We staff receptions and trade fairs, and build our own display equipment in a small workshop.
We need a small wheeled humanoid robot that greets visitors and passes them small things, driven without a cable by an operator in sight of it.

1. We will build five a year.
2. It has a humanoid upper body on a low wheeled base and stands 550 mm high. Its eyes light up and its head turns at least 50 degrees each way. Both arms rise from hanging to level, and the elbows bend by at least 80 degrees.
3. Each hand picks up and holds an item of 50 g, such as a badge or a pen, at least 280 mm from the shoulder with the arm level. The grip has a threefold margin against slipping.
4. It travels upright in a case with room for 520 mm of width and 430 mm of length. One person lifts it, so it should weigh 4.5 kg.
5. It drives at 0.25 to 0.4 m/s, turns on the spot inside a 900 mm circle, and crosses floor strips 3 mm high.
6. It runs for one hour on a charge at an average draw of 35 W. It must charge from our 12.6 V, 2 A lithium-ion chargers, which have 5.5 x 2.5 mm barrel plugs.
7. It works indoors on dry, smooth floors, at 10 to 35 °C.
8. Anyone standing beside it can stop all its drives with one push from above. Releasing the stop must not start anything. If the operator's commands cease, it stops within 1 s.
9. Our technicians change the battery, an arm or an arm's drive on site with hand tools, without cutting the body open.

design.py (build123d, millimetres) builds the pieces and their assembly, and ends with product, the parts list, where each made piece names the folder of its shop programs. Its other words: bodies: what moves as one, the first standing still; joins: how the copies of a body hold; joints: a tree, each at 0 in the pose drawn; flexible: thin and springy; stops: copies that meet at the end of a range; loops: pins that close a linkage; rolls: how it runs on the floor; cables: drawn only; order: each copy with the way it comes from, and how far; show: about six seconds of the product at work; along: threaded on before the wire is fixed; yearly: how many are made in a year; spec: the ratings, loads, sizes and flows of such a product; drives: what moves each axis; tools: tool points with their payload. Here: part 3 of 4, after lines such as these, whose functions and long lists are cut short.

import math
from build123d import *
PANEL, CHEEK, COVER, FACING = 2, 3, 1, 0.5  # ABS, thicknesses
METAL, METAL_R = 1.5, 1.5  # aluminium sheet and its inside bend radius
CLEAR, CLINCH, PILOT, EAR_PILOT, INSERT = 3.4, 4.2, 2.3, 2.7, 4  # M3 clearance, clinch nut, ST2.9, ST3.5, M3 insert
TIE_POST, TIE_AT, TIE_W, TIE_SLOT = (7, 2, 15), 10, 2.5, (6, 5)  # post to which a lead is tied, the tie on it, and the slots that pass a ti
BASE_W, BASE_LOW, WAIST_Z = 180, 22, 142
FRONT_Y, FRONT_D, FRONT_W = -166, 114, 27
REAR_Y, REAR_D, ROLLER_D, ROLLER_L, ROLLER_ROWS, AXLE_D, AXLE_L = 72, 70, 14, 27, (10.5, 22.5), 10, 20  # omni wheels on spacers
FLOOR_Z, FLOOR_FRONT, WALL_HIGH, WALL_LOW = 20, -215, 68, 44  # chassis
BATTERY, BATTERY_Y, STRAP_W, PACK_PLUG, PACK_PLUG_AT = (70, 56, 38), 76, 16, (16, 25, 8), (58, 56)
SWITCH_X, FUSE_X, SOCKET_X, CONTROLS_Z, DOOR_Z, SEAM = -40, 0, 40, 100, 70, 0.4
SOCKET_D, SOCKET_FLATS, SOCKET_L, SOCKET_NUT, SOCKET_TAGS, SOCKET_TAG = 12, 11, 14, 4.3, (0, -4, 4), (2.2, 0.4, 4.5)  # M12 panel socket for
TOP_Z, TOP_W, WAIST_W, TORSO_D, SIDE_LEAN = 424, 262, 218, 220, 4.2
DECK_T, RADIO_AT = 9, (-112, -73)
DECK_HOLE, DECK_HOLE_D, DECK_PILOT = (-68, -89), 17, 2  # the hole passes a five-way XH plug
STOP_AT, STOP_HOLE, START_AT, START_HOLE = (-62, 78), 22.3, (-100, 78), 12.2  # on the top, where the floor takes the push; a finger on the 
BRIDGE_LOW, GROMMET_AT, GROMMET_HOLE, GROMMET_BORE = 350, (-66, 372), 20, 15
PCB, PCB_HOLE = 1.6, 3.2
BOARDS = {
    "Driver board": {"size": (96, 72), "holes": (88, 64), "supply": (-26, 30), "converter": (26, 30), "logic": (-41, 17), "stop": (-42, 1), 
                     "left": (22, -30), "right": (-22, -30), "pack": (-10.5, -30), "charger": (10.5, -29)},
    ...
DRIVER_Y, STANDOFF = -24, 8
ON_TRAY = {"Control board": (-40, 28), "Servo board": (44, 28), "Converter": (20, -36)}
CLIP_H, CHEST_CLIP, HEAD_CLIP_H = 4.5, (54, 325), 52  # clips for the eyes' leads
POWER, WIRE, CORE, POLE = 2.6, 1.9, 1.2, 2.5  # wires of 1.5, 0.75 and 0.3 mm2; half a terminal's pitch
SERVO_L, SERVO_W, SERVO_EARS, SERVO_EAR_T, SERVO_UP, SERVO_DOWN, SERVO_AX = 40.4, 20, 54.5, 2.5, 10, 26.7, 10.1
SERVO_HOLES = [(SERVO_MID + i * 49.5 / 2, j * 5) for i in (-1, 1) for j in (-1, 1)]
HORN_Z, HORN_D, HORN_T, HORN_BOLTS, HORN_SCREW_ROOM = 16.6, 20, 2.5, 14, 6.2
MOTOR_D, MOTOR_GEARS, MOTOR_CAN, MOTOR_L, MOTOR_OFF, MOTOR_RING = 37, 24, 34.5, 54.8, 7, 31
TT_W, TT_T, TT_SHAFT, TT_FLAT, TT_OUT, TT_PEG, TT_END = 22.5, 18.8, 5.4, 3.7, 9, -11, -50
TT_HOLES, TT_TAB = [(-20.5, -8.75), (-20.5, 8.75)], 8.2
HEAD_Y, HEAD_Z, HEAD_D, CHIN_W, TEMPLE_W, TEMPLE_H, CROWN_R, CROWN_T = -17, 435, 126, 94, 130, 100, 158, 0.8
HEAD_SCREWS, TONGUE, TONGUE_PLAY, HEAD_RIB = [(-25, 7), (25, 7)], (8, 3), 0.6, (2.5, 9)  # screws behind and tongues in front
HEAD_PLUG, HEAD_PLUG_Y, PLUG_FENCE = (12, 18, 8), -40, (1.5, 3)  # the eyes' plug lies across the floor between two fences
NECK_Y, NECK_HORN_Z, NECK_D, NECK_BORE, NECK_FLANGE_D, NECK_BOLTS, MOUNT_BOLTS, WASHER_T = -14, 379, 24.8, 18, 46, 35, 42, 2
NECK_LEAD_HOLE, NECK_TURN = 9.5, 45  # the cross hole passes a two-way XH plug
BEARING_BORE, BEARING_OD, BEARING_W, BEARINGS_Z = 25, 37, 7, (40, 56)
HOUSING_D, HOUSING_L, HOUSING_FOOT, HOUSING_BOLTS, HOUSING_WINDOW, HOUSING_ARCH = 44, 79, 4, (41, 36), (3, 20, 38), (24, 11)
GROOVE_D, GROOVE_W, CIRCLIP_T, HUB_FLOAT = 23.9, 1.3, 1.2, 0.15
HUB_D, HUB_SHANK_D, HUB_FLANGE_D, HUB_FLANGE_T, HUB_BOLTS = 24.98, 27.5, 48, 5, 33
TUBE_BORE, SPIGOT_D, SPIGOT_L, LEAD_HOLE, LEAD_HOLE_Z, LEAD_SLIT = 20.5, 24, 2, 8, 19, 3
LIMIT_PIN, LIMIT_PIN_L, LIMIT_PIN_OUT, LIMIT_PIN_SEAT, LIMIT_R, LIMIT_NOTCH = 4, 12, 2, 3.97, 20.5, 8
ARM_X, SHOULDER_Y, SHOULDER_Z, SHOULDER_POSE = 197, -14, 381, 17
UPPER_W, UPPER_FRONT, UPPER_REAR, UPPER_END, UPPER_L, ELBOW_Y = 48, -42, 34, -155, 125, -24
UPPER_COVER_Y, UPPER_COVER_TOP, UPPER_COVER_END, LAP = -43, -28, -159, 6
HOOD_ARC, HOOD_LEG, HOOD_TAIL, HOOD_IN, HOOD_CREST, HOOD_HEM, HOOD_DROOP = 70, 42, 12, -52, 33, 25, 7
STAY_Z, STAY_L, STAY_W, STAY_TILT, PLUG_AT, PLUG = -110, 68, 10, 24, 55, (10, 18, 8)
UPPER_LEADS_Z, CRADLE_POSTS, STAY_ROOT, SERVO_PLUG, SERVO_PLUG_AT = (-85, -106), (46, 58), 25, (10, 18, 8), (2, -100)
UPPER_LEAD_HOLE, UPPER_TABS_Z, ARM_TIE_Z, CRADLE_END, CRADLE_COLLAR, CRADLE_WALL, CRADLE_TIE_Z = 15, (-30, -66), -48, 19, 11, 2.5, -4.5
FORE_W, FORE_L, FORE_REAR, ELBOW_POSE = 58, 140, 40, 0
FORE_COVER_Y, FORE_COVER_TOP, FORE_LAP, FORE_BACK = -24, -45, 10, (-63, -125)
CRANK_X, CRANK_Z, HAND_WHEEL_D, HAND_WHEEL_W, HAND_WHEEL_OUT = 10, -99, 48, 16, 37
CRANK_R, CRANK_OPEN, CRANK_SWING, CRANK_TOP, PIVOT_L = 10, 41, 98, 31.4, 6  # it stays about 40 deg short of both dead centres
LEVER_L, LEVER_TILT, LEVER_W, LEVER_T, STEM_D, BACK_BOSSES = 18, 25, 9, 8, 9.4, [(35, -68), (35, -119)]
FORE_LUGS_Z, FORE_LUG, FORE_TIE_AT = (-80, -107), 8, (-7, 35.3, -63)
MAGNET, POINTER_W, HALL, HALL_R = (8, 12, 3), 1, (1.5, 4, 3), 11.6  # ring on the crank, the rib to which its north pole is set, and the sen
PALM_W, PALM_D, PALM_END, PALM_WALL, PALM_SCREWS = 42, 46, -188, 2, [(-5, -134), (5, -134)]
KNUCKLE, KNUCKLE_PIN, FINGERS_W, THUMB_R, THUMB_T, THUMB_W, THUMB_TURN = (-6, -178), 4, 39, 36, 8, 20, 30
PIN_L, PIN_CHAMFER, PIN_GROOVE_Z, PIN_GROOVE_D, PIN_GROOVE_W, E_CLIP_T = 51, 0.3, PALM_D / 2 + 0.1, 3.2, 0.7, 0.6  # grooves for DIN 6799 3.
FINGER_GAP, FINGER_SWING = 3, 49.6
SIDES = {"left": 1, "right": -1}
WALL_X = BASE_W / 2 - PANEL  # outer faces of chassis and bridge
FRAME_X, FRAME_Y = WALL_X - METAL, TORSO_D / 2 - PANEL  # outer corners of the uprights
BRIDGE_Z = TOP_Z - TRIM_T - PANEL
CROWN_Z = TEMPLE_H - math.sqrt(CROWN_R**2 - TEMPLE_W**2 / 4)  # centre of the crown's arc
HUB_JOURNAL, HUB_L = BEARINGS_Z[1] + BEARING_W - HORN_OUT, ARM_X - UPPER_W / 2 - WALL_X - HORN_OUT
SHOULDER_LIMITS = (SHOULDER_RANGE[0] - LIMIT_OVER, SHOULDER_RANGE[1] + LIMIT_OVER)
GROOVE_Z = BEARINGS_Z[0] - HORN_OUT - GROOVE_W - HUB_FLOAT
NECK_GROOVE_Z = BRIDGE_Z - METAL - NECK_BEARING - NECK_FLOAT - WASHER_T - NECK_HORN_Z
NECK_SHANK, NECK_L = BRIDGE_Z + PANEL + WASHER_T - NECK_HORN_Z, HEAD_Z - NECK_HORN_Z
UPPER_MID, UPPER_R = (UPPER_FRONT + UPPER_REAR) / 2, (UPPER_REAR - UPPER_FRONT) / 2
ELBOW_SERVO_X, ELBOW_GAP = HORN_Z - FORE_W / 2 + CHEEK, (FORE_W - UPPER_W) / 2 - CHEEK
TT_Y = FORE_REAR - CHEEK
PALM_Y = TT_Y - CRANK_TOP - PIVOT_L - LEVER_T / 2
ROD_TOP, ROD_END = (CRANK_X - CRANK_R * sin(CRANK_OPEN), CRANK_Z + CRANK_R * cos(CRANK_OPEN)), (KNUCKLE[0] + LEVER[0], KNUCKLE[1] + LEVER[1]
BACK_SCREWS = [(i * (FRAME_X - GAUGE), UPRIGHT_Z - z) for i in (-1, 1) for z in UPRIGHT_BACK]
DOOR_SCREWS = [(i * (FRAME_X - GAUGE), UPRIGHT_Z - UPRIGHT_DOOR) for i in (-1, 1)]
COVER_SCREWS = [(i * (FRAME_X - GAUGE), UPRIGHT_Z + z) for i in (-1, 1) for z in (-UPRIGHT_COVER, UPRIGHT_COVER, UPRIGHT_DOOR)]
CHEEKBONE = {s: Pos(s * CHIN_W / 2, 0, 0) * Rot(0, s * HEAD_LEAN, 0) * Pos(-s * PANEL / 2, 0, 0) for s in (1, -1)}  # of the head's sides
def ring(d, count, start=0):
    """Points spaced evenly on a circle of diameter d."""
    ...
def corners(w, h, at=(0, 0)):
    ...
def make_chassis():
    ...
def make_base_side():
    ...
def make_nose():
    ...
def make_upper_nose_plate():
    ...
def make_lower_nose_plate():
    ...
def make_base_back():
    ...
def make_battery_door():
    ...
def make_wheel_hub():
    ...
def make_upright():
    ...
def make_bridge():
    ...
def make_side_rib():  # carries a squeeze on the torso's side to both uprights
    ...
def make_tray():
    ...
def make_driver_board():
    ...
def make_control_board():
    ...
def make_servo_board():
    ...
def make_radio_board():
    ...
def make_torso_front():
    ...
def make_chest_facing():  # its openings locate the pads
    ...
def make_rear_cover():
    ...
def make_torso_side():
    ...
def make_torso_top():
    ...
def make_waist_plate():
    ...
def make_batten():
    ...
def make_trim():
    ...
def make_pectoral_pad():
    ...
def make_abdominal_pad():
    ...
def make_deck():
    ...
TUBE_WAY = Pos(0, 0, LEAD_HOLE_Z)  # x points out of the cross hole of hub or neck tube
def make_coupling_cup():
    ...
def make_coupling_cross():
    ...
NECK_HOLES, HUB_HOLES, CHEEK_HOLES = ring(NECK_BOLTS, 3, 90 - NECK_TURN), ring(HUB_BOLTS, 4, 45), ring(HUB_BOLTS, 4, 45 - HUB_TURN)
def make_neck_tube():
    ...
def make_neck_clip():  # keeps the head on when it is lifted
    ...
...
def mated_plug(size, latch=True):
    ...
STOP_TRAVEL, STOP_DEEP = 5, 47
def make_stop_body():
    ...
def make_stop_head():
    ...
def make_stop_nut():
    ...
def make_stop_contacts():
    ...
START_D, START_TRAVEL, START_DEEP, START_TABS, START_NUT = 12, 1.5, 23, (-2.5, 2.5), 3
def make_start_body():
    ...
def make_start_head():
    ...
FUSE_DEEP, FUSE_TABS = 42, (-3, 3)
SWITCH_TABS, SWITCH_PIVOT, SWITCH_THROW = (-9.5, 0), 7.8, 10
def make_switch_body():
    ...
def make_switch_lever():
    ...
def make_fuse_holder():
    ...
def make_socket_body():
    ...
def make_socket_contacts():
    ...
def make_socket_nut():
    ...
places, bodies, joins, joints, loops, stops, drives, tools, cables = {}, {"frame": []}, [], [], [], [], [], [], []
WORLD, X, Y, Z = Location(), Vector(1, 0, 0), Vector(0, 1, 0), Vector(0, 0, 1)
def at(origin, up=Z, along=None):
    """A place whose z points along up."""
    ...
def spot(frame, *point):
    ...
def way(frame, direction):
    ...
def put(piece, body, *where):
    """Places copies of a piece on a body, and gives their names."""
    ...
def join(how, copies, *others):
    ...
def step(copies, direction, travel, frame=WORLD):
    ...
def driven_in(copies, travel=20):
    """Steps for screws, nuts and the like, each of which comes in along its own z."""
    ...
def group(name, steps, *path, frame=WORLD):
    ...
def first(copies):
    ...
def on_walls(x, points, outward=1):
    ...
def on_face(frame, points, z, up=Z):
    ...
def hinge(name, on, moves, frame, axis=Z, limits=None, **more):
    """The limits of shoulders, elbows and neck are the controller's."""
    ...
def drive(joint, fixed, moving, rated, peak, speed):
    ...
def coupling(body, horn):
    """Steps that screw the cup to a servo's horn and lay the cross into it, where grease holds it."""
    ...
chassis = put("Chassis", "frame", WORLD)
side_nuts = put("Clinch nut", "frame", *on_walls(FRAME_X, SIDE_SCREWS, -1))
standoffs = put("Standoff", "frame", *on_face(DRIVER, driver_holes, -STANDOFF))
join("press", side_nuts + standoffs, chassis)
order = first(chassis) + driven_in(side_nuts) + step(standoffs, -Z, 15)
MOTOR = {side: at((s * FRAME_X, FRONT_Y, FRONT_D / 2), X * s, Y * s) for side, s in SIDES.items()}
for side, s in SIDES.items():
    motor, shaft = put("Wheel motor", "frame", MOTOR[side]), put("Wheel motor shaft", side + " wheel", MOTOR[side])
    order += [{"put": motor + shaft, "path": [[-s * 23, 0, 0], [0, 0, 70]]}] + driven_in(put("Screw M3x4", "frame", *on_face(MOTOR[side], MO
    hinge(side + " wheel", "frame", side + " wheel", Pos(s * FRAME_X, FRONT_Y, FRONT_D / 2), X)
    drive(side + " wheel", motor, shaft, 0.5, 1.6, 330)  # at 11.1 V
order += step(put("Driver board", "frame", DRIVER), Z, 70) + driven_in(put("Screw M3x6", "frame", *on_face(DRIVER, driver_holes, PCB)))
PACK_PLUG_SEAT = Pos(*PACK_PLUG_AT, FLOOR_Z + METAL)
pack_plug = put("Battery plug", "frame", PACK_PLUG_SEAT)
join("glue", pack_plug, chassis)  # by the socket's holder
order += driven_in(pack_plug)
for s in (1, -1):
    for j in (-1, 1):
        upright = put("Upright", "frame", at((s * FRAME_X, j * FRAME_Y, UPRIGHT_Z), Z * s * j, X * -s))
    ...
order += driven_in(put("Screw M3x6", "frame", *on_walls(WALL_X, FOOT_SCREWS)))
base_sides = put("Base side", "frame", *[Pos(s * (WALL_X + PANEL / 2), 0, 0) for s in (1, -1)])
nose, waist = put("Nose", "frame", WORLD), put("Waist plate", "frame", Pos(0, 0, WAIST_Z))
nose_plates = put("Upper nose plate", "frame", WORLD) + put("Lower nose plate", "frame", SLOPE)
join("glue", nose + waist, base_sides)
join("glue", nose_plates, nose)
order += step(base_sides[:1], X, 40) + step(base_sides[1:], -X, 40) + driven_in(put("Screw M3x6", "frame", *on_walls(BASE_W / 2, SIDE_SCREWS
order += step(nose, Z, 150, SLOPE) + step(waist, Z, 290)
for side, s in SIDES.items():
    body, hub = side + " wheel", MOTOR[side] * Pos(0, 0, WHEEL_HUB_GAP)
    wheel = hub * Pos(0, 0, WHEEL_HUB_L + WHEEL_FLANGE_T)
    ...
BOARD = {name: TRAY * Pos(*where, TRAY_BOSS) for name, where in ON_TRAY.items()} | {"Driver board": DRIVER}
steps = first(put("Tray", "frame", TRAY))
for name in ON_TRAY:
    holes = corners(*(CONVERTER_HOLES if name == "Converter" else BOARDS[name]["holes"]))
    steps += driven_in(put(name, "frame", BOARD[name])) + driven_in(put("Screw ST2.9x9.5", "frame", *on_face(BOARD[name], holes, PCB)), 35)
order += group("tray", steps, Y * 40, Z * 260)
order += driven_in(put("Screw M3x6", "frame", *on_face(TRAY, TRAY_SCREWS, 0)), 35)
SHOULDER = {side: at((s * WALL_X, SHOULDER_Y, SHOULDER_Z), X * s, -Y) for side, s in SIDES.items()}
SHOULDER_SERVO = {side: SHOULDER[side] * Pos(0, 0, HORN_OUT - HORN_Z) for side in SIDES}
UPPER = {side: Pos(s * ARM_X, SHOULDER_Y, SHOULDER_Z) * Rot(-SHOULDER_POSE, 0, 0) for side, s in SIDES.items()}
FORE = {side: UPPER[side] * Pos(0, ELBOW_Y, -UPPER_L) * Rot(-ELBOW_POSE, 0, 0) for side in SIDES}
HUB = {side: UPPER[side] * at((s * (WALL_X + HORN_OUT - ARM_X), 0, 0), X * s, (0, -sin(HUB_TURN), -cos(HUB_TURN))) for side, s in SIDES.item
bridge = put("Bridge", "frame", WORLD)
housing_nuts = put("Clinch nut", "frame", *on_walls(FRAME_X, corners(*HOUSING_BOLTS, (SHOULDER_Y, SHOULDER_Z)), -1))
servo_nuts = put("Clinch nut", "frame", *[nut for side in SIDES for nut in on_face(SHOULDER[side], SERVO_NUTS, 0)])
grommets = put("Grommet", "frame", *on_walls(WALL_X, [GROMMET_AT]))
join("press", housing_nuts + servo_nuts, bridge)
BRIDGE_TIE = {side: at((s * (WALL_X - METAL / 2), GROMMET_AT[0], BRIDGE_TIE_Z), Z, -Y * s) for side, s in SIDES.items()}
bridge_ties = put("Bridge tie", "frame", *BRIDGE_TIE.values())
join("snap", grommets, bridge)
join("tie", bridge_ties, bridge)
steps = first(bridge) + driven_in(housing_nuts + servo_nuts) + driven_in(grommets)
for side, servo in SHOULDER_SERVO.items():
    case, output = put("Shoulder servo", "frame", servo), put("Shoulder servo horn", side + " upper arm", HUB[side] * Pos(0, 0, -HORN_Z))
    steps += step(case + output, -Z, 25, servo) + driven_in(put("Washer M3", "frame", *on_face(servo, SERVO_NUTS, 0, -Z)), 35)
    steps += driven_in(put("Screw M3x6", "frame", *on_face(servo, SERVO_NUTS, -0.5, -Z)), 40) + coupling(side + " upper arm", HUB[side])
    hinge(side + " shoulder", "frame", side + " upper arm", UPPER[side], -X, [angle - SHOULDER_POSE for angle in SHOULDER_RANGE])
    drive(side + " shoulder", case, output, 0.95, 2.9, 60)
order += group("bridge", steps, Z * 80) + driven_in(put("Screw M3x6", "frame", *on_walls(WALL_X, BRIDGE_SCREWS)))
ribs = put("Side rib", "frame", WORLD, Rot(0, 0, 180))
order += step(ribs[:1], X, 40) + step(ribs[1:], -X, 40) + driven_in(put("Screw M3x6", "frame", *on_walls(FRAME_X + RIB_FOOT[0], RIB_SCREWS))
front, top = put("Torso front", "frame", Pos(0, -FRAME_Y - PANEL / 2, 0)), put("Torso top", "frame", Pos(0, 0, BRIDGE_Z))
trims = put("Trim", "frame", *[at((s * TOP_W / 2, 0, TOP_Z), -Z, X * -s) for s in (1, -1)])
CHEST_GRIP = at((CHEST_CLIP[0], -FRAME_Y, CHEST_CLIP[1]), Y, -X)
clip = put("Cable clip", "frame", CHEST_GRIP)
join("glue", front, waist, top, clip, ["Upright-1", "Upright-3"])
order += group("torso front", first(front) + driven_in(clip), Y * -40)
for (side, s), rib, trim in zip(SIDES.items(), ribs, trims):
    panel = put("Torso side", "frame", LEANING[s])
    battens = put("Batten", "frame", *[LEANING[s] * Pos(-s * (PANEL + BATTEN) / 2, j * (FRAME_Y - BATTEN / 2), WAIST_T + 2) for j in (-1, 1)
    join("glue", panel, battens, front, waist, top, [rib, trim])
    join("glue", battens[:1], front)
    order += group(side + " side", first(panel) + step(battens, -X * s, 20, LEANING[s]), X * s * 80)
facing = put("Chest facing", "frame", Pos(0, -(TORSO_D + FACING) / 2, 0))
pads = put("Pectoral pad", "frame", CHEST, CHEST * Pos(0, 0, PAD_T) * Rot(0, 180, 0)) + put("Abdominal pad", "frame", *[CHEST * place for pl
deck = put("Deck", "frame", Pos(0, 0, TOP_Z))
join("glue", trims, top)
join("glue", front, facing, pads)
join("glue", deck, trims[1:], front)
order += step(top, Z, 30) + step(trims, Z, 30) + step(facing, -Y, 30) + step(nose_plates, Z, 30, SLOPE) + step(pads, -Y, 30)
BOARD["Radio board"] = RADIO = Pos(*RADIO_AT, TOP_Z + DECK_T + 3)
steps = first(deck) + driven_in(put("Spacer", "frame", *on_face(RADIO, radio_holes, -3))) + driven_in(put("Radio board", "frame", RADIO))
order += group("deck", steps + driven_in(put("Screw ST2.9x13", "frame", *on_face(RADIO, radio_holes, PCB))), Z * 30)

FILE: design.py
# Shoulder units. Each goes in and out through its side's window, with the shell closed.
# The bearings carry the arm. The coupling passes torque only: it floats 1 along the axis and takes 1 of offset.
# The stop pin ends the swing of a limp arm while the leads are still 2 clear of the window's edges.
for side, s in SIDES.items():
    arm, housing = side + " upper arm", put("Shoulder housing", "frame", SHOULDER[side])
    steps = first(housing)
    for z, direction, travel in zip(BEARINGS_Z, (-Z, Z), (55, 30)):
        seat = SHOULDER[side] * Pos(0, 0, z)
        outer = put("Shoulder bearing", "frame", seat)
        join("press", outer, housing)
        steps += step(outer + put("Shoulder bearing inner ring", arm, seat), direction, travel, seat)
    hub, clip = put("Shoulder hub", arm, HUB[side]), put("Circlip", arm, HUB[side] * Pos(0, 0, GROOVE_Z + GROOVE_W - CIRCLIP_T))
    bush = put("Lead bush", arm, HUB[side] * TUBE_WAY * at((HUB_D / 2, 0, 0), X, Z))
    pin = put("Stop pin", arm, HUB[side] * Pos(LIMIT_R, 0, HUB_L + LIMIT_PIN_OUT - LIMIT_PIN_L))
    join("snap", clip, hub)
    join("snap", bush, hub)
    join("press", pin, hub)
    stops += [{"joint": side + " shoulder", "at": angle - SHOULDER_POSE, "between": pin + housing} for angle in SHOULDER_LIMITS]
    steps += group(side + " hub", first(hub) + driven_in(pin), X * s * 70) + step(clip, -X * s, 45) + [{"put": bush, "path": [way(HUB[side] * TUBE_WAY, X * 5), way(SHOULDER[side], X * 25)]}]
    order += group(side + " shoulder", steps, X * s * 60)
    order += driven_in(put("Screw M3x8", "frame", *on_face(SHOULDER[side], corners(*HOUSING_BOLTS), HOUSING_FOOT)), 90)
order += [{"put": bridge_ties, "in_place": "tied"}]

# Neck. The head lies on the thrust washer and turns in the mount; the clip leaves it 0.8 of lift, and the coupling passes torque only.
NECK = at((0, NECK_Y, NECK_HORN_Z - HORN_Z), Z, -Y)
NECK_TUBE, HEAD = Pos(0, NECK_Y, NECK_HORN_Z) * Rot(0, 0, NECK_TURN), Pos(0, HEAD_Y, HEAD_Z)
case, output = put("Small servo", "frame", NECK), put("Small servo horn", "head", NECK_TUBE * Pos(0, 0, -HORN_Z))
steps = first(put("Neck mount", "frame", NECK)) + step(case + output, -Z, 40) + driven_in(put("Screw ST3.5x9.5", "frame", *on_face(NECK, SERVO_HOLES, 0, -Z)), 45)
order += group("neck", steps + coupling("head", NECK_TUBE), Z * -10, Y * 180)
order += driven_in(put("Screw ST2.9x9.5", "frame", *on_face(Pos(0, NECK_Y), corners(MOUNT_BOLTS, MOUNT_BOLTS), BRIDGE_Z + PANEL)))
washer, tube = put("Thrust washer", "frame", Pos(0, NECK_Y, BRIDGE_Z + PANEL)), put("Neck tube", "head", NECK_TUBE)
clip = put("Neck clip", "head", Pos(0, NECK_Y, NECK_HORN_Z + NECK_GROOVE_Z))
join("snap", clip, tube)
order += driven_in(washer) + driven_in(tube, 45) + [{"put": clip, "path": [[30, 0, 0], [0, 150, 0]]}]
hinge("neck", "frame", "head", NECK, Z, [-60, 60])
drive("neck", case, output, 0.65, 2.0, 90)

# Stop and start buttons. The stop keeps its setting by its own latch; the start springs back.
STOP, START = (Pos(*where, BRIDGE_Z + PANEL) for where in (STOP_AT, START_AT))
order += driven_in(put("Stop button", "frame", STOP) + put("Stop button head", "stop head", STOP))
order += [{"put": put(piece, "frame", STOP), "path": [[0, 0, -20], [15, 0, 0], [0, 60, 0]]} for piece in ("Stop button nut", "Stop button contacts")]
order += driven_in(put("Start button", "frame", START) + put("Start button head", "start head", START), 30) + step(put("Start button nut", "frame", START * Pos(0, 0, -PANEL - START_NUT)), -Z, 30)
for name, frame, travel in (("stop", STOP, STOP_TRAVEL), ("start", START, START_TRAVEL)):
    joints.append({"name": name, "type": "slide", "on": "frame", "moves": name + " head", "at": spot(frame, 0, 0, 0), "axis": way(frame, -Z), "range": [0, travel],
                   "holds_by": [name.title() + " button head-1", name.title() + " button-1"]})

# Arms
ELBOW, ELBOW_PLUG, STAY, HAND_MOTOR, ARM_TIE, UPPER_TIE, LOWER_TIE, SENSOR = ({} for _ in range(8))

for side, s in SIDES.items():
    upper, fore, arm, forearm = UPPER[side], FORE[side], side + " upper arm", side + " forearm"
    out, turn = X * s, Rot(0, 0, 90 - 90 * s)
    ELBOW[side] = elbow = upper * at((s * ELBOW_SERVO_X, ELBOW_Y, -UPPER_L), -out, -Z)
    ELBOW_PLUG[side] = upper * at((s * (UPPER_W / 2 - CHEEK), *SERVO_PLUG_AT), -out, -Y * s)
    stay = upper * Pos(s * (UPPER_W / 2 - CHEEK), UPPER_REAR, STAY_Z) * Rot(STAY_TILT, 0, 0)
    STAY[side] = stay * Pos(0, PLUG_AT, STAY_W / 2)
    inner, outer = (put(piece, arm, upper * Pos(k * s * (UPPER_W - CHEEK) / 2, 0, 0)) for piece, k in (("Upper inner cheek", -1), ("Upper outer cheek", 1)))
    back, cover = put("Upper back", arm, upper * Pos(0, UPPER_REAR - PANEL / 2, 0) * turn), put("Upper cover", arm, upper * Pos(0, UPPER_COVER_Y, UPPER_COVER_TOP))
    hood, socket = put(side.title() + " hood", arm, upper * Pos(s * HOOD_IN, UPPER_MID, 0) * turn * Rot(0, HOOD_DROOP, 0)), put("Hand plug", arm, STAY[side])
    doubler, servo_plug = put("Stay doubler", arm, stay * Pos(-s * CHEEK / 2, 0, 0)), put("Servo plug", arm, ELBOW_PLUG[side])
    pivot = upper * at((s * UPPER_W / 2, ELBOW_Y, -UPPER_L), out)
    shim, cap_insert = put("Shim", arm, pivot), put("Short insert", arm, upper * at((s * UPPER_W / 2, 0, 0), out))
    join("press", cap_insert, outer)  # this and the other inserts are knurled and melted in
    join("glue", back + cover + hood, inner, outer)
    join("glue", socket + servo_plug + shim + doubler, outer)  # the plugs by their sockets
    join("glue", socket, doubler)
    ARM_TIE[side] = upper * Pos(0, UPPER_REAR - PANEL / 2, ARM_TIE_Z)
    arm_tie = put("Arm tie", arm, ARM_TIE[side])
    join("tie", arm_tie, back)
    case, output = put("Small servo", arm, elbow), put("Small servo horn", forearm, fore * at((s * ELBOW_SERVO_X, 0, 0), -out, -Z))
    cradle, UPPER_TIE[side] = put("Elbow cradle", arm, elbow), upper * at((s * (ELBOW_SERVO_X - CRADLE_TIE_Z), ELBOW_Y, -UPPER_L - CRADLE_END - TIE_AT), -Z, X)
    tie = put("Cable tie", arm, UPPER_TIE[side])
    join("tie", tie, cradle)
    unit = first(cradle) + step(put("Nut M3", arm, elbow * Pos(0, 0, CRADLE_LOW)), -Z, 10, elbow) + step(case + output, Y, 30, elbow)
    unit += driven_in(put("Screw ST3.5x9.5", arm, *on_face(elbow, SERVO_HOLES, SERVO_EAR_T)), 30) + [{"put": tie, "in_place": "tied"}]
    steps = first(inner) + step(back, out, 30, upper) + group(side + " outer cheek", first(outer) + step(doubler, -out, 20) + driven_in(servo_plug), out * 30)
    steps += group(side + " elbow", unit, Z * -100, frame=upper)
    steps += driven_in(put("Screw ST2.9x9.5", arm, *[upper * p for p in on_walls(UPPER_W / 2, [(ELBOW_Y, z - UPPER_L) for z in CRADLE_POSTS])]))
    steps += step(cover, -Y, 30, upper) + step(hood, Z, 50, upper) + driven_in(socket + shim + cap_insert)
    hinge(side + " elbow", arm, forearm, fore, -X, [-ELBOW_POSE, 90 - ELBOW_POSE])
    drive(side + " elbow", case, output, 0.65, 2.0, 90)

    # Forearm: the gearmotor rocks a crank, whose rod swings the fingers against the jaw under the thumb. A sensor reads a magnet on the crank.
    # The magnet is glued with its marked north pole at the crank's pointer, within 10 deg. At mid-stroke the sensor then reads 2.5 V, within 0.25, which is checked
    # by the hand wheel before the cheeks go on; it runs one way to 1 V above and below that at the ends, which lie 41 deg short of the field's peaks.
    # The cheeks are screwed to back and palm before the cover is cemented in. Back, drive and hand come out together, to the rear.
    crank, rod, claw = side + " crank", side + " rod", side + " fingers"
    HAND_MOTOR[side] = motor = fore * at((s * CRANK_X, TT_Y, CRANK_Z), -Y, -Z)
    inner, outer = (put(piece, forearm, fore * Pos(k * s * (FORE_W - CHEEK) / 2, 0, 0)) for piece, k in (("Fore inner cheek", -1), ("Fore outer cheek", 1)))
    back, cover = put(side.title() + " fore back", forearm, fore), put("Fore cover", forearm, fore * Pos(0, FORE_COVER_Y, FORE_COVER_TOP))
    guard = put("Elbow guard", forearm, fore * Pos(0, FORE_REAR, FORE_BACK[0] + 1))
    race = pivot * Pos(0, 0, ELBOW_GAP)
    bearing = put("Elbow bearing", forearm, race)
    join("glue", cover, inner, outer)
    join("glue", guard, back)
    join("press", bearing, outer)  # captive between its flange and the upper arm
    turning = motor * Rot(0, 0, s * CRANK_OPEN)
    gearbox, shaft = put("Hand gearbox", forearm, motor), put("Hand motor shaft", crank, turning)
    SENSOR[side], LOWER_TIE[side] = fore * Pos(s * HALL_AT[0], *HALL_AT[1:]), fore * Pos((s - 1) * FORE_TIE_AT[0], 0, 0) * FORE_TIE * Pos(0, 0, TIE_AT)
    sensor, tie = put("Hall sensor", forearm, SENSOR[side]), put("Cable tie", forearm, LOWER_TIE[side])
    join("glue", sensor, back)
    join("tie", tie, back)
    unit = first(back) + driven_in(sensor) + [{"put": tie, "in_place": "tied"}] + driven_in(gearbox + put("Hand motor", forearm, motor * Pos(0, 0, TT_T / 2)) + shaft)
    unit += driven_in(put("Screw M3x25", forearm, *on_face(motor, TT_HOLES, 1 - CHEEK, -Z)), 35) + driven_in(put("Lock nut M3", forearm, *on_face(motor, TT_HOLES, TT_T)))
    crank_pin = turning * Pos(-CRANK_R, 0, CRANK_TOP)
    crank_arm, insert, magnet = put("Crank", crank, turning), put("Insert", crank, crank_pin), put("Magnet", crank, turning * Pos(0, 0, MAGNET_Z))
    join("press", insert, crank_arm)
    join("glue", magnet, crank_arm)
    unit += group(crank, first(crank_arm) + driven_in(insert) + step(magnet, -Z, 10, motor), Z * 20, frame=motor)
    unit += driven_in(put("Screw ST2.2x6.5", crank, motor * Pos(0, 0, CRANK_SEAT)))
    wheel = turning * Rot(180, 0, 0)
    rim, tread = put("Hand wheel", crank, wheel), put("Hand wheel tyre", crank, wheel)
    join("glue", tread, rim)
    unit += step(guard, Y, 15, fore) + driven_in(rim, 45) + driven_in(put("Screw ST2.2x6.5", crank, wheel * Pos(0, 0, TT_OUT + 2)), 50) + driven_in(tread)
    hand = fore * Pos(0, PALM_Y, 0) * turn
    knuckle = hand * Pos(KNUCKLE[0], 0, KNUCKLE[1])
    lever_pin = fore * at((s * ROD_END[0], PALM_Y + LEVER_T / 2, ROD_END[1]), Y)
    run = Vector(s * (ROD_END[0] - ROD_TOP[0]), 0, ROD_END[1] - ROD_TOP[1])
    link = fore * at(Vector(s * ROD_TOP[0], TT_Y - CRANK_TOP - PIVOT_L / 2, ROD_TOP[1]) + run / 2, Y, run)
    palm, fingers, insert = put(side.title() + " palm", forearm, hand), put("Fingers", claw, knuckle), put("Insert", claw, lever_pin)
    pin = put("Knuckle pin", forearm, knuckle * at((0, 0, 0), Y))
    clips = put("E-clip", forearm, *[knuckle * at((0, j * PIN_GROOVE_Z, 0), Y * j, Z) for j in (-1, 1)])
    finger_pads = put("Finger pad", claw, *[knuckle * FINGER_CURVE * Pos(0, j * (FINGERS_W + FINGER_GAP) / 4, 0) for j in (-1, 1)])
    jaw_pad = put("Jaw pad", forearm, hand * JAW_CURVE)
    join("press", insert, fingers)
    join("snap", clips, pin)
    join("glue", finger_pads, fingers)
    join("glue", jaw_pad, palm)
    linkage = first(fingers) + driven_in(finger_pads + insert) + driven_in(put("Rod", rod, link)) + driven_in(put("Rod pin", claw, lever_pin))
    grip = first(palm) + step(jaw_pad, -Z, 20, hand * JAW_CURVE) + group(claw, linkage, Z * -110, frame=fore) + driven_in(pin, 55) + step(clips, -Z, 15, fore)
    unit += group(side + " hand", grip, Y * -60, frame=fore) + driven_in(put("Rod pin", crank, crank_pin), 35)
    unit += step(inner, -out, 30, fore) + group(side + " fore cheek", first(outer) + driven_in(bearing + put("Elbow bearing inner ring", arm, race)), out * 30)
    unit += driven_in(put("Screw ST2.9x9.5", forearm, *[fore * p for p in on_walls(FORE_W / 2, [(PALM_Y + y, z) for y, z in PALM_SCREWS] + BACK_BOSSES)]))
    steps += group(forearm, unit + step(cover, -Y, 40, fore), Z * -70, frame=fore) + driven_in(put("Screw M3x12", arm, race * Pos(0, 0, 4)))
    horn = fore * at((s * (CHEEK - FORE_W / 2), 0, 0), -out, -Z)
    steps += driven_in(put("Screw M3x5", forearm, horn) + put("Screw M3x6", forearm, *on_face(horn, ring(HORN_BOLTS, 4), CHEEK)))
    order += group(side + " arm", steps, out * 60)
    order += driven_in(put("Screw M3x8", arm, *on_face(HUB[side], HUB_HOLES, HUB_L + CHEEK)), 65) + [{"put": arm_tie, "in_place": "threaded"}]
    order += step(put("Shoulder cap", arm, upper * Pos(s * (UPPER_W + PANEL) / 2, 0, 0)), out, 20)
    order += driven_in(put("Cap screw", arm, upper * at((s * (UPPER_W / 2 + PANEL), 0, 0), out)))
    hinge(side + " hand", forearm, crank, motor, Z * s, [0, CRANK_SWING])
    stops += [{"joint": side + " hand", "at": 0, "between": fingers + palm}, {"joint": side + " hand", "at": CRANK_SWING, "between": finger_pads[:1] + jaw_pad}]
    hinge(rod, crank, rod, crank_pin, Z * s)
    hinge(claw, forearm, claw, knuckle, Y)
    loops.append({"between": [rod, claw], "at": spot(lever_pin, 0, 0, PIVOT_L / 2), "axis": way(lever_pin, Z)})
    drive(side + " hand", gearbox, shaft, 0.06, 0.13, 270)  # the peak is that of the driver's 0.6 A
    tools.append({"on": palm[0], "at": spot(hand, -35, 0, -195), "payload_kg": 0.05})

# Head. The neck's lead goes down the seated tube and out of its cross hole, small plugs first; its socket stays on the floor.
# The shell brings the eyes with a lead of their own, long enough to be plugged in while the shell stands beside the neck.
HEAD_PLUG_SEAT = HEAD * at((0, HEAD_PLUG_Y, PANEL), Z, Y)
floor, head_plug = put("Head floor", "head", HEAD), put("Head plug", "head", HEAD_PLUG_SEAT)
join("glue", head_plug, floor)  # by its socket
order += driven_in(floor) + driven_in(put("Screw ST2.9x9.5", "head", *on_face(NECK_TUBE, NECK_HOLES, NECK_L + PANEL))) + driven_in(head_plug)
head_front, head_back = (put(piece, "head", HEAD * Pos(0, j * (HEAD_D - PANEL) / 2, 0)) for piece, j in (("Head front", -1), ("Head back", 1)))
head_sides = put("Head side", "head", *[HEAD * side for side in CHEEKBONE.values()])
face, crown = put("Face plate", "head", HEAD * Pos(0, -(HEAD_D + COVER) / 2, 0)), put("Crown", "head", HEAD * Pos(0, 0, CROWN_Z))
EYE = [HEAD * at((x, -HEAD_D / 2 - COVER, z), -Y, X) for x, z in EYES]
lenses, leds = put("Eye lens", "head", *EYE), put("Eye LED", "head", *[eye * Pos(0, 0, -9) for eye in EYE])
join("glue", head_sides + crown, head_front, head_back)
HEAD_GRIP = HEAD * at((0, PANEL - HEAD_D / 2, HEAD_CLIP_H), Y, -X)
clip = put("Cable clip", "head", HEAD_GRIP)
join("glue", clip, head_front)
join("glue", face, head_front, lenses)
joins += [[led, lens, "glue"] for led, lens in zip(leds, lenses)]
steps = first(head_front) + step(face, -Y, 20) + driven_in(lenses + clip) + step(leds, Y, 20) + step(head_sides, Y, 20) + step(head_back, Y, 20) + driven_in(crown, 30)
hooked = {"at": spot(HEAD, 0, (PANEL - HEAD_D) / 2, HEAD_SCREWS[0][1]), "axis": [1, 0, 0], "angle": 6}  # it hooks on the tongues and swings down
order += [{"group": "head shell", "steps": steps}, {"put": ["@head shell"], "turn": hooked, "path": [[0, -4, 0], [0, 0, 30]]}]
order += driven_in(put("Screw ST2.9x9.5", "head", *[HEAD * at((x, HEAD_D / 2, z), Y) for x, z in HEAD_SCREWS]))

# Back panels; the lower one carries switch, fuse and charge socket. The switch throws up and down, and keeps its setting by its own toggle spring.
SWITCH, BEHIND = at((SWITCH_X, FRAME_Y, CONTROLS_Z), Y, -Z), at((0, 0, -PANEL), -Z)
FUSE, SOCKET = (at((x, TORSO_D / 2, CONTROLS_Z), Y, X) for x in (FUSE_X, SOCKET_X))
BACK = Pos(0, FRAME_Y + PANEL / 2, 0)
steps = first(put("Base back", "frame", BACK)) + step(put("Main switch", "frame", SWITCH) + put("Main switch lever", "switch lever", SWITCH), -Y, 40)
steps += driven_in(put("Fuse holder", "frame", FUSE) + put("Charge socket", "frame", SOCKET) + put("Charge socket contacts", "frame", SOCKET), 50)
steps += driven_in(put("Panel nut M12", "frame", SWITCH * Pos(0, 0, PANEL)) + put("Panel nut M15", "frame", FUSE * BEHIND), 50) + step(put("Charge socket nut", "frame", SOCKET), -Y, 50)
order += group("base back", steps, Y * 50) + step(put("Rear cover", "frame", BACK), Y, 30)
order += driven_in(put("Screw M3x6", "frame", *[at((x, TORSO_D / 2, z), Y) for x, z in BACK_SCREWS + COVER_SCREWS]))
hinge("main switch", "frame", "switch lever", SWITCH * Pos(0, 0, SWITCH_PIVOT), Y, [0, 2 * SWITCH_THROW], holds_by=["Main switch lever-1", "Main switch-1"])

# The battery lies just behind its door and slides straight out; no wire crosses its way
PACK = Pos(0, BATTERY_Y, FLOOR_Z + METAL)
battery, strap = put("Battery", "frame", PACK), put("Battery strap", "frame", PACK)
join("tie", strap, battery, chassis)  # drawn tight and closed by hook and loop
order += step(battery, Y, 70) + [{"put": strap, "in_place": "threaded"}] + step(put("Battery door", "frame", BACK), Y, 20)
order += driven_in(put("Screw M3x6", "frame", *[at((x, TORSO_D / 2, z), Y) for x, z in DOOR_SCREWS]))



def through(body, frame, *stations):
    """Stations of a cable on one body: each is a point and a direction in the frame and, where a flat lead is held flat, the way from its first core to its last."""
    return [[body, spot(frame, *point), *(way(frame, Vector(v).normalized()) for v in ways)] for point, *ways in stations]


def inside(*stations):
    return through("frame", WORLD, *stations)


def plug(board, name, leaving, pole=0, height=8, row=None):
    """A cable's end on an upright plug; leaving is 1 where the cable starts there and -1 where it arrives. row: the way its pins count on the board."""
    x, y = BOARDS[board][name]
    return through("frame", BOARD[board], ((x + pole, y, PCB + height), Z * leaving, *([row] if row else [])))


def terminal(board, name, leaving, pole=0):
    """A cable's end in a screw terminal, whose mouth faces the board's nearer long edge."""
    x, y = BOARDS[board][name]
    outward = math.copysign(1, y)
    return through("frame", BOARD[board], ((x + pole, y + 3 * outward, PCB + 4), Y * outward * leaving))


def converter(x, y, leaving):
    return through("frame", BOARD["Converter"], ((x, y, PCB + 11), Z * leaving))


def lead(d, colour, *runs):
    cables.append({"d": d, "finish": colour + " plastic", "through": [station for run in runs for station in run]})
    return cables[-1]["through"]


def flat_lead(d, colours, across, *runs):
    """Cores side by side, which start spread along across. Gives their stations, so that each can run on by itself."""
    cores, before = [[] for _ in colours], Vector(runs[0][0][2])
    for body, point, direction, *held in (station for run in runs for station in run):
        now = Vector(direction)
        across, before = (across - (before + now) * (across.dot(now) / max(1 + before.dot(now), 0.01))).normalized(), now
        if held:
            across = Vector(held[0])
        for k, core in enumerate(cores):
            core.append([body, spot(Pos(*point), *across * d * (k - (len(cores) - 1) / 2)), direction])
    return [lead(d, colour, core) for colour, core in zip(colours, cores)]


# Each flat lead joins like pins, 1 to 1, also through the plugs on its way.
SERVO_LEAD = ("orange", "red", "brown")  # serial line, 6.8 V, ground
HAND_LEAD = ("black", "black", "#4a3a8a", "grey", "#4a3a8a")  # motor, motor, ground, 5 V, the sensor's signal
TABS_Y, FUSE_Y, INPUT, OUTPUT = FRAME_Y - 28, TORSO_D / 2 - FUSE_DEEP, -25.5, 25.5

# Rails
#   11.1 V, 20 A: battery, its plug, a 16 A slow fuse, the 20 A main switch, and 1.5 mm2 wires to the driver board. All drives stalled at once take 15 A.
#   12.6 V, 2 A, from a plain constant-current, constant-voltage charger: the 5 A charge socket, 0.75 mm2 wires to the driver board, a Schottky diode and a 3 A fuse there,
#     and a 1.5 mm2 wire to the main fuse's outlet. The diode keeps the socket's pin dead, and blocks a shorted or reversed plug; the pack fills to 12.3 V, nine tenths.
#   11.1 V, 0.5 A, by a resettable fuse on the driver board: the control board, and the stop circuit (0.1 A).
#     That runs through both contacts of the stop button in series, then through the start button or a holding contact, to the coils of two relays.
#   11.1 V, 16 A, behind the 30 A relay on the driver board: the converter (11 A peak), and one DRV8871 (held to 2.4 A) for each wheel motor (2 A stalled),
#     by two wires and a resettable fuse that holds 0.75 A and trips at 1.5 A.
#   6.8 V, 20 A, from the converter: servo board, with a header for each of the five servos (2.6 to 3.7 A stalled; the first core is a two-way serial line),
#     each behind a resettable fuse that holds 1.25 A and trips at 2.5 A (the shoulders: 1.6 and 2.8 A), and a DRV8848 (4 to 18 V, held to 0.6 A) for both hand motors.
#     Two cores of each hand's lead feed its motor, pulsed down to 6 V; three serve the sensor that reads the magnet on its crank.
#     A hand stops short of its open stop, closes at a third of its speed, and once the crank stands still holds at 0.27 A, its rated torque.
#   5 V, 1 A, from the control board's regulator: the radio board, the hands' sensors and the pull-ups of the servos' lines.
#     The module makes its own 5 V, and lights the eyes (15 mA each, by twin leads and the head's plug).
#   The stop button drops the relays, which cuts every drive and leaves the logic alive. Releasing it starts nothing: only the start button does.
#     The controller reads the switched rail by a core of the wheels' lead. While that is dead it clears its commands.
#     The servos wake limp. After a start it reads each one's angle, makes that the goal, switches the torque on, and moves on from there at the joint's speed.
#     It polls their angle, load and voltage ten times a second. One that falls silent behind its fuse wakes limp, and is left so until the next start.
#     The wheels turn only while both elbows are bent by 80 deg or more and neither upper arm is behind plumb; a silent servo in an arm stops them.
#     After 0.5 s without a command the controller stops every drive.
#     There are no brakes, wheel encoders or fans.
FUSED = inside(((FUSE_X + FUSE_TABS[0], FUSE_Y, CONTROLS_Z), -Y))
PLUS, MINUS = (through("frame", PACK_PLUG_SEAT, ((x, -PACK_PLUG[1] / 2, 4), -Y)) for x in (3.6, -3.6))
for colour, k in (("red", 1), ("black", -1)):
    lead(POWER, colour, inside(((BATTERY[0] / 2, BATTERY_Y + 18, 50 + 2 * k), X), ((PACK_PLUG_AT[0] + 3.6 * k, BATTERY_Y + 18, 37), -Z)),
         through("frame", PACK_PLUG_SEAT, ((3.6 * k, PACK_PLUG[1] / 2, 4), -Y)))
lead(POWER, "red", PLUS, inside(((60, 28, 48), Z), ((28, 38, 88), (-1, 0.3, 0.6)), ((FUSE_X + FUSE_TABS[1], FUSE_Y, CONTROLS_Z), Y)))
lead(POWER, "red", FUSED, inside(((-21, 52, CONTROLS_Z), -X), ((SWITCH_X, TABS_Y, CONTROLS_Z - SWITCH_TABS[1]), Y)))
lead(POWER, "red", inside(((SWITCH_X, TABS_Y, CONTROLS_Z - SWITCH_TABS[0]), -Y), ((-42, 36, 84), -Z), ((-30, 30, 50), -Z)), terminal("Driver board", "supply", -1, POLE))
lead(POWER, "black", MINUS, inside(((38, 32, 28), -X), ((-12, 32, 34), -X)), terminal("Driver board", "supply", -1, -POLE))
lead(POWER, "red", FUSED, inside(((-4, -20, 72), (0, -1, -0.3)), ((-8, -68, 46), -Z)), terminal("Driver board", "pack", -1, POLE))
for colour, k, tag in zip(("red", "black"), (-1, 1), SOCKET_TAGS):
    lead(WIRE, colour, plug("Driver board", "charger", 1, 2 * k), inside(((8 + 2 * k, -25, 70), (0, 1, 0.4)), ((12 + 2 * k, 35, 106 + 2 * k), (0.5, 1, 0.2))),
         through("frame", SOCKET, ((0, tag, -SOCKET_L - SOCKET_TAG[2]), Z)))
for colour, k in (("red", 1), ("black", -1)):
    lead(POWER, colour, terminal("Driver board", "converter", 1, -k * POLE), inside(((26 - k * POLE, 22, 52), Z), ((14 - k * POLE, -36, WAIST_Z), (0, -0.3, 1))), converter(INPUT, 4 * k, -1))
    lead(WIRE, colour, plug("Driver board", "logic", 1, 2 * k), inside(((-22 + 2 * k, -26, WAIST_Z), (0.3, -0.2, 1)), ((12 + 2 * k, -48, 212), Z)), plug("Control board", "supply", -1, -2 * k))
    x = 3 * k - ON_TRAY["Servo board"][0]
    lead(POWER, colour, converter(OUTPUT, 4 * k, 1), inside(((x, -56, 235), Z), ((x, -60, 285), Z), ((x, -73, 298), -Y)), terminal("Servo board", "supply", -1, -k * POLE))
    for side, s in SIDES.items():
        tab = through("frame", MOTOR[side], ((-11 * k * s, -MOTOR_OFF, -MOTOR_L - 6), Z))
        lead(WIRE, colour, terminal("Driver board", side, 1, k * POLE), inside(((s * (10 - 2 * k), FRONT_Y + 24 - 11 * k, 48), -Y)), tab)

# Stop circuit: out to the first contact, over to the second, and back from both tabs of the start button, which are reached under the bridge's wall
NC = {(i, j): spot(STOP, 5 * i, 14 * j, 2 - STOP_DEEP) for i in (-1, 1) for j in (-1, 1)}
START_TAB = [spot(START, x, 0, -START_DEEP) for x in START_TABS]
for k, (colour, end) in enumerate((("red", NC[-1, -1]), ("orange", START_TAB[0]), ("blue", START_TAB[1])), -1):
    lead(CORE, colour, plug("Driver board", "stop", 1, k * POLE), inside(((-56 + k * POLE, 30, WAIST_Z), (0, 0.3, 1)), ((-64, 62 + k * POLE, 300), (-0.2, 0.1, 1)), (end, Z)))
lead(CORE, "red", inside((NC[-1, 1], -Z), (spot(STOP, 0, 14, -8 - STOP_DEEP), X), (NC[1, 1], Z)))
lead(CORE, "orange", inside((NC[1, -1], -Z), (spot(STOP, -20, 6, -16 - STOP_DEEP), (-1, 0.3, 0)), (START_TAB[0], Z)))

# Signals between the boards; the leads twist on their way, as their plugs lie
flat_lead(CORE, ["grey"] * 6, -X, plug("Control board", "wheels", 1), inside(((34, -55, 215), -Z), ((40, -26, WAIST_Z), -Z, Y)), plug("Driver board", "signals", -1, row=X))
flat_lead(CORE, ["grey"] * 13, -X, plug("Control board", "servos", 1), inside(((5, -46, 252), (-1, 0, -0.5), (0.5, 0, -1))), plug("Servo board", "signals", -1, row=X))
x, y = BOARDS["Radio board"]["signals"]
flat_lead(CORE, ["brown"] * 5, -X, plug("Control board", "radio", 1), inside(((5, -62, 325), (-0.6, 0, 1)), ((*DECK_HOLE, BRIDGE_Z - 6), Z, Y), ((*DECK_HOLE, TOP_Z + DECK_T - 2), Z)),
          through("frame", RADIO, ((30, -20, PCB + 8), (-1, -0.3, 0)), ((x + 8, y, PCB + 3.5), -X, Y)))

# Neck and eyes
SERVO_EXIT = ((SERVO_AX, 0, 4 - SERVO_DOWN), -X)
flat_lead(CORE, SERVO_LEAD, Z, plug("Servo board", "neck", 1), inside(((-30, -58, 290), (0.5, 0, 1))), through("frame", NECK, ((26, 0, -36), (-0.3, 0, 1)), SERVO_EXIT))
for eye, side, k in zip(EYE, ("right", "left"), (-1.3, 1.3)):
    flat_lead(CORE, ("yellow", "black"), X, plug("Control board", side + " eye", 1, height=0), inside(((58 + 3 * k, -68, 275), Z)),
              through("frame", CHEST_GRIP, ((-k, 0, CLIP_H), Y)), inside(((48 + k, -70, 350), Y), ((38 + k, -10, 345), Y), ((34 + k, 16 - k, 366), (1, 1, 0.9))),
              through("head", NECK_TUBE * TUBE_WAY, ((14, k, 0), -X), ((0, k, 14), Z), ((0, k, NECK_L - 5), Z)),
              through("head", HEAD_PLUG_SEAT, ((22, k - 11, 21), (-1, -0.5, 0)), ((2 * k, -18.5, 10), -Z, X), ((2 * k, -HEAD_PLUG[1] / 2, 4), Y, X)))
    flat_lead(CORE, ("yellow", "black"), Y, through("head", HEAD_PLUG_SEAT, ((2 * k, HEAD_PLUG[1] / 2, 4), Y), ((2 * k, 18.5, 12), Z)),
              through("head", HEAD, ((k - 24, 0, 56 - k), Y), ((0, 32 - k, 50 - k), X), ((14 - k, -20, 34 - k), (-0.3, -1, 0))),
              through("head", HEAD_GRIP, ((-k, 0, CLIP_H), Y), ((-14 * k, 25, 22), (-k, 0, 0.5))), through("head", eye, ((0, 0, -13), Z)))


def under_tie(body, tie, t, layer, sense, across):
    """A flat lead on a post t thick. Layers count from the post; sense is 1 along the tie's z and -1 against it."""
    return through(body, tie, *[((0, -t / 2 - (layer + 0.5) * CORE, sense * z), Z * sense, across) for z in (-TIE_W, TIE_W)])


def to_the_arm(side, layer):
    """From the tie on the bridge through the grommet, round a slack loop and along the hollow hub to the tie in the upper arm. Two leads share the way, in layers 0 and 1."""
    s, (y, z), k, arm = SIDES[side], GROMMET_AT, (layer - 0.5) * CORE, side + " upper arm"
    rise = inside(((s * (60 - k) - 18, y + 4, 300 + k), (0.35 + 0.45 * s, 0, 1), -Y)) + under_tie("frame", BRIDGE_TIE[side], METAL, layer, 1, X * s)
    loop = inside(((s * (WALL_X - 10 - k), y, z - 8), Z), ((s * (WALL_X - 3), y, z + k), X * s), ((s * (WALL_X + 4), y, z + k), X * s),
                  ((s * (106 + k), y - 8, z - 20), -Z), ((s * (112 + k), y + 4, z - 36), Y), ((s * (118 + k), y + 16, z - 22), Z))
    hub = through(arm, HUB[side] * TUBE_WAY, ((25, 0, k), -X, Y * s), ((8, 0, k), -X, Y * s), ((k, 0, 12), Z), ((k, 0, HUB_L - LEAD_HOLE_Z + CHEEK), Z))
    return rise + loop + hub + through(arm, UPPER[side], ((0, 12 - k, -18 - k), (0, 0.7, -1))) + under_tie(arm, ARM_TIE[side], PANEL, layer, -1, X * -s)


# Arms. Both leads are tied on each side of the shoulder, so the loop keeps its length and no pull reaches a plug; grommet and hub are 60 apart at most, with a loop of 100.
# The hand's lead is tied to a post on each side of the elbow; the posts are 32 to 52 apart over its range, and 70 of lead lie between them.
ON_POST = -(TIE_POST[1] + CORE) / 2

for side, s in SIDES.items():
    arm, forearm, upper, fore = side + " upper arm", side + " forearm", UPPER[side], FORE[side]
    x, post = s * (ELBOW_SERVO_X + SERVO_DOWN - 4), s * (ELBOW_SERVO_X - CRADLE_TIE_Z)
    flat_lead(CORE, SERVO_LEAD, Z, plug("Servo board", side + " shoulder", 1), inside(((s * 42 - 18, -56, 315), (0.3 + 0.4 * s, 0, 1))),
              through("frame", SHOULDER_SERVO[side], ((30, s * 18, 4 - SERVO_DOWN), Y * -s), SERVO_EXIT))
    flat_lead(CORE, SERVO_LEAD, Z, plug("Servo board", side + " elbow", 1), to_the_arm(side, 1), through(arm, ELBOW_PLUG[side], ((0, SERVO_PLUG[1] / 2, 4), -Y, X)))
    flat_lead(CORE, SERVO_LEAD, Vector(way(ELBOW_PLUG[side], X)), through(arm, ELBOW_PLUG[side], ((0, -SERVO_PLUG[1] / 2, 4), -Y)),
              through(arm, upper, ((x, -2, -140), -Z, X), ((x, -13, -151), -Y), ((x, ELBOW_Y, -142), Z)), through(arm, ELBOW[side], SERVO_EXIT))
    flat_lead(CORE, HAND_LEAD, -Z, plug("Servo board", side + " hand", 1), inside(((s * 42 - 34, -60, 254), (0.35 + 0.45 * s, 0, 1), (1, 0, -0.35 - 0.45 * s))), to_the_arm(side, 0),
              through(arm, upper, ((0, UPPER_REAR - 7, UPPER_LEADS_Z[0] + 9), -Z), ((0, UPPER_REAR, UPPER_LEADS_Z[0]), Y)),
              through(arm, STAY[side], ((0, 24, 24), Y), ((0, 35, 14), -Z), ((0, 24, 4), -Y), ((0, PLUG[1] / 2, 4), -Y)))
    tied = through(forearm, LOWER_TIE[side], ((0, ON_POST, TIE_POST[2] - TIE_AT), -Z), ((0, ON_POST, -TIE_W), -Z))
    cores = flat_lead(CORE, ["black"] * 5, X * -s, through(arm, STAY[side], ((0, -PLUG[1] / 2, 4), -Y)),
                      through(arm, upper, ((0, UPPER_REAR, UPPER_LEADS_Z[1]), (0, -1, -0.3)), ((post, 2, -134), (0, -1, -1.4)), ((post, ELBOW_Y + 9, -146.5), (0, -1, -0.1))),
                      through(arm, UPPER_TIE[side], ((0, ON_POST, -TIE_W / 2), Z), ((0, ON_POST, TIE_POST[2] - TIE_AT), Z)),
                      through(arm, upper, ((post, ELBOW_Y + 3, -UPPER_L - 38), (0, 0.7, -1))), through(forearm, fore, ((s * FORE_TIE_AT[0], 50, -41), -Z)), tied)
    for k, core, leg in zip((1, 0, -1), cores[2:], (0, s, -s)):  # to the sensor, whose marked face looks away from the magnet: ground on leg 2, 5 V on 1, signal on 3
        core += through(forearm, fore, ((s * (k * CORE - 8), 24, -64), (0, -1, -0.3)), ((s * 6, 14 + k * CORE, -67), X * s), ((s * 23.5, HALL_AT[1] + k * CORE, -79), -Z))
        core += through(forearm, SENSOR[side], ((0, leg * CORE, HALL[2] / 2 + 4), -Z))
    for k, core, turn in zip((-1, 1), cores[:2], (((s * 2, 35.5, -61), (s, 0.2, 0)), ((s * -4, 25, -58), (0, -1, 0.4)))):  # to the motor's tabs
        core += through(forearm, fore, turn, ((s * (CRANK_X - 1), TT_Y - TT_T / 2 - k * (TT_TAB + 0.5), CRANK_Z - TT_END - 2), (s, 0, 0.3)))


def copies(piece, shape):
    return [place * shape for place in places[piece]]


if __name__ == "__main__":
    assembly = Compound(children=[
        *copies("Chassis", make_chassis()),  # Chassis
        *copies("Base side", make_base_side()),  # Base side
        *copies("Nose", make_nose()),  # Nose
        *copies("Upper nose plate", make_upper_nose_plate()),  # Upper nose plate
        *copies("Lower nose plate", make_lower_nose_plate()),  # Lower nose plate
        *copies("Base back", make_base_back()),  # Base back
        *copies("Battery door", make_battery_door()),  # Battery door
        *copies("Wheel hub", make_wheel_hub()),  # Wheel hub
        *copies("Upright", make_upright()),  # Upright
        *copies("Bridge", make_bridge()),  # Bridge
        *copies("Side rib", make_side_rib()),  # Side rib
        *copies("Tray", make_tray()),  # Tray
        *copies("Driver board", make_driver_board()),  # Driver board
        *copies("Control board", make_control_board()),  # Control board
        *copies("Servo board", make_servo_board()),  # Servo board
        *copies("Radio board", make_radio_board()),  # Radio board
        *copies("Torso front", make_torso_front()),  # Torso front
        *copies("Chest facing", make_chest_facing()),  # Chest facing
        *copies("Rear cover", make_rear_cover()),  # Rear cover
        *copies("Torso side", make_torso_side()),  # Torso side
        *copies("Torso top", make_torso_top()),  # Torso top
        *copies("Waist plate", make_waist_plate()),  # Waist plate
        *copies("Batten", make_batten()),  # Batten
        *copies("Trim", make_trim()),  # Trim
        *copies("Pectoral pad", make_pectoral_pad()),  # Pectoral pad
        *copies("Abdominal pad", make_abdominal_pad()),  # Abdominal pad
        *copies("Deck", make_deck()),  # Deck
        *copies("Coupling cup", make_coupling_cup()),  # Coupling cup
        *copies("Coupling cross", make_coupling_cross()),  # Coupling cross
        *copies("Neck tube", make_neck_tube()),  # Neck tube
        *copies("Neck clip", make_neck_clip()),  # Neck clip
        *copies("Thrust washer", make_thrust_washer()),  # Thrust washer
        *copies("Neck mount", make_neck_mount()),  # Neck mount
        *copies("Head floor", make_head_floor()),  # Head floor
        *copies("Head front", make_head_front()),  # Head front
        *copies("Face plate", make_face_plate()),  # Face plate
        *copies("Head back", make_head_back()),  # Head back
        *copies("Head side", make_head_side()),  # Head side
        *copies("Crown", make_crown()),  # Crown
        *copies("Shoulder housing", make_shoulder_housing()),  # Shoulder housing
        *copies("Shoulder hub", make_shoulder_hub()),  # Shoulder hub
        *copies("Upper inner cheek", make_upper_inner_cheek()),  # Upper inner cheek
        *copies("Upper outer cheek", make_upper_outer_cheek()),  # Upper outer cheek
        *copies("Upper back", make_upper_back()),  # Upper back
        *copies("Upper cover", make_upper_cover()),  # Upper cover
        *copies("Left hood", make_left_hood()),  # Left hood
        *copies("Right hood", make_right_hood()),  # Right hood
        *copies("Stay doubler", make_stay_doubler()),  # Stay doubler
        *copies("Shoulder cap", make_shoulder_cap()),  # Shoulder cap
        *copies("Elbow cradle", make_elbow_cradle()),  # Elbow cradle
        *copies("Fore inner cheek", make_fore_inner_cheek()),  # Fore inner cheek
        *copies("Fore outer cheek", make_fore_outer_cheek()),  # Fore outer cheek
        *copies("Left fore back", make_left_fore_back()),  # Left fore back
        *copies("Right fore back", make_right_fore_back()),  # Right fore back
        *copies("Fore cover", make_fore_cover()),  # Fore cover
        *copies("Elbow guard", make_elbow_guard()),  # Elbow guard
        *copies("Left palm", make_left_palm()),  # Left palm
        *copies("Right palm", make_right_palm()),  # Right palm
        *copies("Hand wheel", make_hand_wheel()),  # Hand wheel
        *copies("Fingers", make_fingers()),  # Fingers
        *copies("Finger pad", make_finger_pad()),  # Finger pad
        *copies("Jaw pad", make_jaw_pad()),  # Jaw pad
        *copies("Crank", make_crank()),  # Crank
        *copies("Rod", make_rod()),  # Rod
        *copies("Knuckle pin", make_knuckle_pin()),  # Knuckle pin
        *copies("Shoulder servo", make_servo_case()),  # Shoulder servo
        *copies("Shoulder servo horn", make_servo_output()),  # Shoulder servo horn
        *copies("Small servo", make_servo_case()),  # Small servo
        *copies("Small servo horn", make_servo_output()),  # Small servo horn
        *copies("Wheel motor", make_wheel_motor()),  # Wheel motor
        *copies("Wheel motor shaft", make_wheel_motor_shaft()),  # Wheel motor shaft
        *copies("Hand gearbox", make_hand_gearbox()),  # Hand gearbox
        *copies("Hand motor", make_hand_motor()),  # Hand motor
        *copies("Hand motor shaft", make_hand_motor_shaft()),  # Hand motor shaft
        *copies("Magnet", sleeve(*MAGNET)),  # Magnet
        *copies("Hall sensor", make_hall_sensor()),  # Hall sensor
        *copies("Front rim", make_front_rim()),  # Front rim
        *copies("Front tyre", make_front_tyre()),  # Front tyre
        *copies("Rear rim", make_rear_rim()),  # Rear rim
        *copies("Rear roller", make_rear_roller()),  # Rear roller
        *copies("Hand wheel tyre", make_hand_wheel_tyre()),  # Hand wheel tyre
        *copies("Shoulder bearing", sleeve(28.9, BEARING_OD, BEARING_W)),  # Shoulder bearing
        *copies("Shoulder bearing inner ring", sleeve(BEARING_BORE, 28.8, BEARING_W)),  # Shoulder bearing inner ring
        *copies("Elbow bearing", make_elbow_bearing_outer()),  # Elbow bearing
        *copies("Elbow bearing inner ring", sleeve(3, 5.2, 4)),  # Elbow bearing inner ring
        *copies("Circlip", make_circlip()),  # Circlip
        *copies("Battery", make_battery()),  # Battery
        *copies("Battery strap", make_battery_strap()),  # Battery strap
        *copies("Converter", make_converter()),  # Converter
        *copies("Eye lens", make_eye_lens()),  # Eye lens
        *copies("Eye LED", make_led()),  # Eye LED
        *copies("Hand plug", mated_plug(PLUG)),  # Hand plug
        *copies("Servo plug", mated_plug(SERVO_PLUG)),  # Servo plug
        *copies("Head plug", mated_plug(HEAD_PLUG)),  # Head plug
        *copies("Battery plug", mated_plug(PACK_PLUG, latch=False)),  # Battery plug
        *copies("Stop button", make_stop_body()),  # Stop button
        *copies("Stop button head", make_stop_head()),  # Stop button head
        *copies("Stop button nut", make_stop_nut()),  # Stop button nut
        *copies("Stop button contacts", make_stop_contacts()),  # Stop button contacts
        *copies("Start button", make_start_body()),  # Start button
        *copies("Start button head", make_start_head()),  # Start button head
        *copies("Start button nut", nut(START_D, 14, START_NUT)),  # Start button nut
        *copies("Main switch", make_switch_body()),  # Main switch
        *copies("Main switch lever", make_switch_lever()),  # Main switch lever
        *copies("Fuse holder", make_fuse_holder()),  # Fuse holder
        *copies("Charge socket", make_socket_body()),  # Charge socket
        *copies("Charge socket contacts", make_socket_contacts()),  # Charge socket contacts
        *copies("Charge socket nut", make_socket_nut()),  # Charge socket nut
        *copies("Panel nut M12", nut(12, 14, 2.5)),  # Panel nut M12
        *copies("Panel nut M15", nut(15, 19, 3)),  # Panel nut M15
        *copies("Grommet", make_grommet()),  # Grommet
        *copies("Rear axle", sleeve(5.3, AXLE_D, AXLE_L)),  # Rear axle
        *copies("Large washer M5", sleeve(5.3, 15, 1)),  # Large washer M5
        *copies("Screw M5x30", screw(5, 30, 9.5, 2.75, 2.3, 3)),  # Screw M5x30
        *copies("Rod pin", shoulder_screw(4, PIVOT_L, 3, 1.5, 7, 7, 3, 2)),  # Rod pin
        *copies("Stop pin", make_stop_pin()),  # Stop pin
        *copies("E-clip", make_e_clip()),  # E-clip
        *copies("Cable clip", make_cable_clip()),  # Cable clip
        *copies("Cable tie", cable_tie(TIE_POST[1], 1)),  # Cable tie
        *copies("Bridge tie", cable_tie(METAL, 2)),  # Bridge tie
        *copies("Arm tie", cable_tie(PANEL, 2)),  # Arm tie
        *copies("Lead bush", make_lead_bush()),  # Lead bush
        *copies("Shim", sleeve(3.1, 5, ELBOW_GAP)),  # Shim
        *copies("Spacer", sleeve(3.2, 6, 3)),  # Spacer
        *copies("Standoff", sleeve(3, CLINCH, STANDOFF)),  # Standoff
        *copies("Clinch nut", make_clinch_nut()),  # Clinch nut
        *copies("Insert", heat_set_insert(5.7)),  # Insert
        *copies("Short insert", heat_set_insert(3)),  # Short insert
        *copies("Set screw", make_set_screw()),  # Set screw
        *copies("Washer M3", sleeve(3.2, 7, 0.5)),  # Washer M3
        *copies("Nut M3", nut(3, 5.5, 2.4)),  # Nut M3
        *copies("Lock nut M3", nut(3, 5.5, 2.4, 1.6)),  # Lock nut M3
        *copies("Lock nut M5", nut(5, 8, 4.7, 1.5)),  # Lock nut M5
        *copies("Screw M3x4", button_screw(4)),  # Screw M3x4
        *copies("Screw M3x5", button_screw(5)),  # Screw M3x5
        *copies("Cap screw", button_screw(5)),  # Cap screw
        *copies("Screw M3x6", button_screw(6)),  # Screw M3x6
        *copies("Screw M3x8", button_screw(8)),  # Screw M3x8
        *copies("Screw M3x12", button_screw(12)),  # Screw M3x12
        *copies("Screw M3x25", button_screw(25)),  # Screw M3x25
        *copies("Screw ST2.2x6.5", tapping_screw(2.2, 6.5)),  # Screw ST2.2x6.5
        *copies("Screw ST2.9x9.5", tapping_screw(2.9, 9.5)),  # Screw ST2.9x9.5
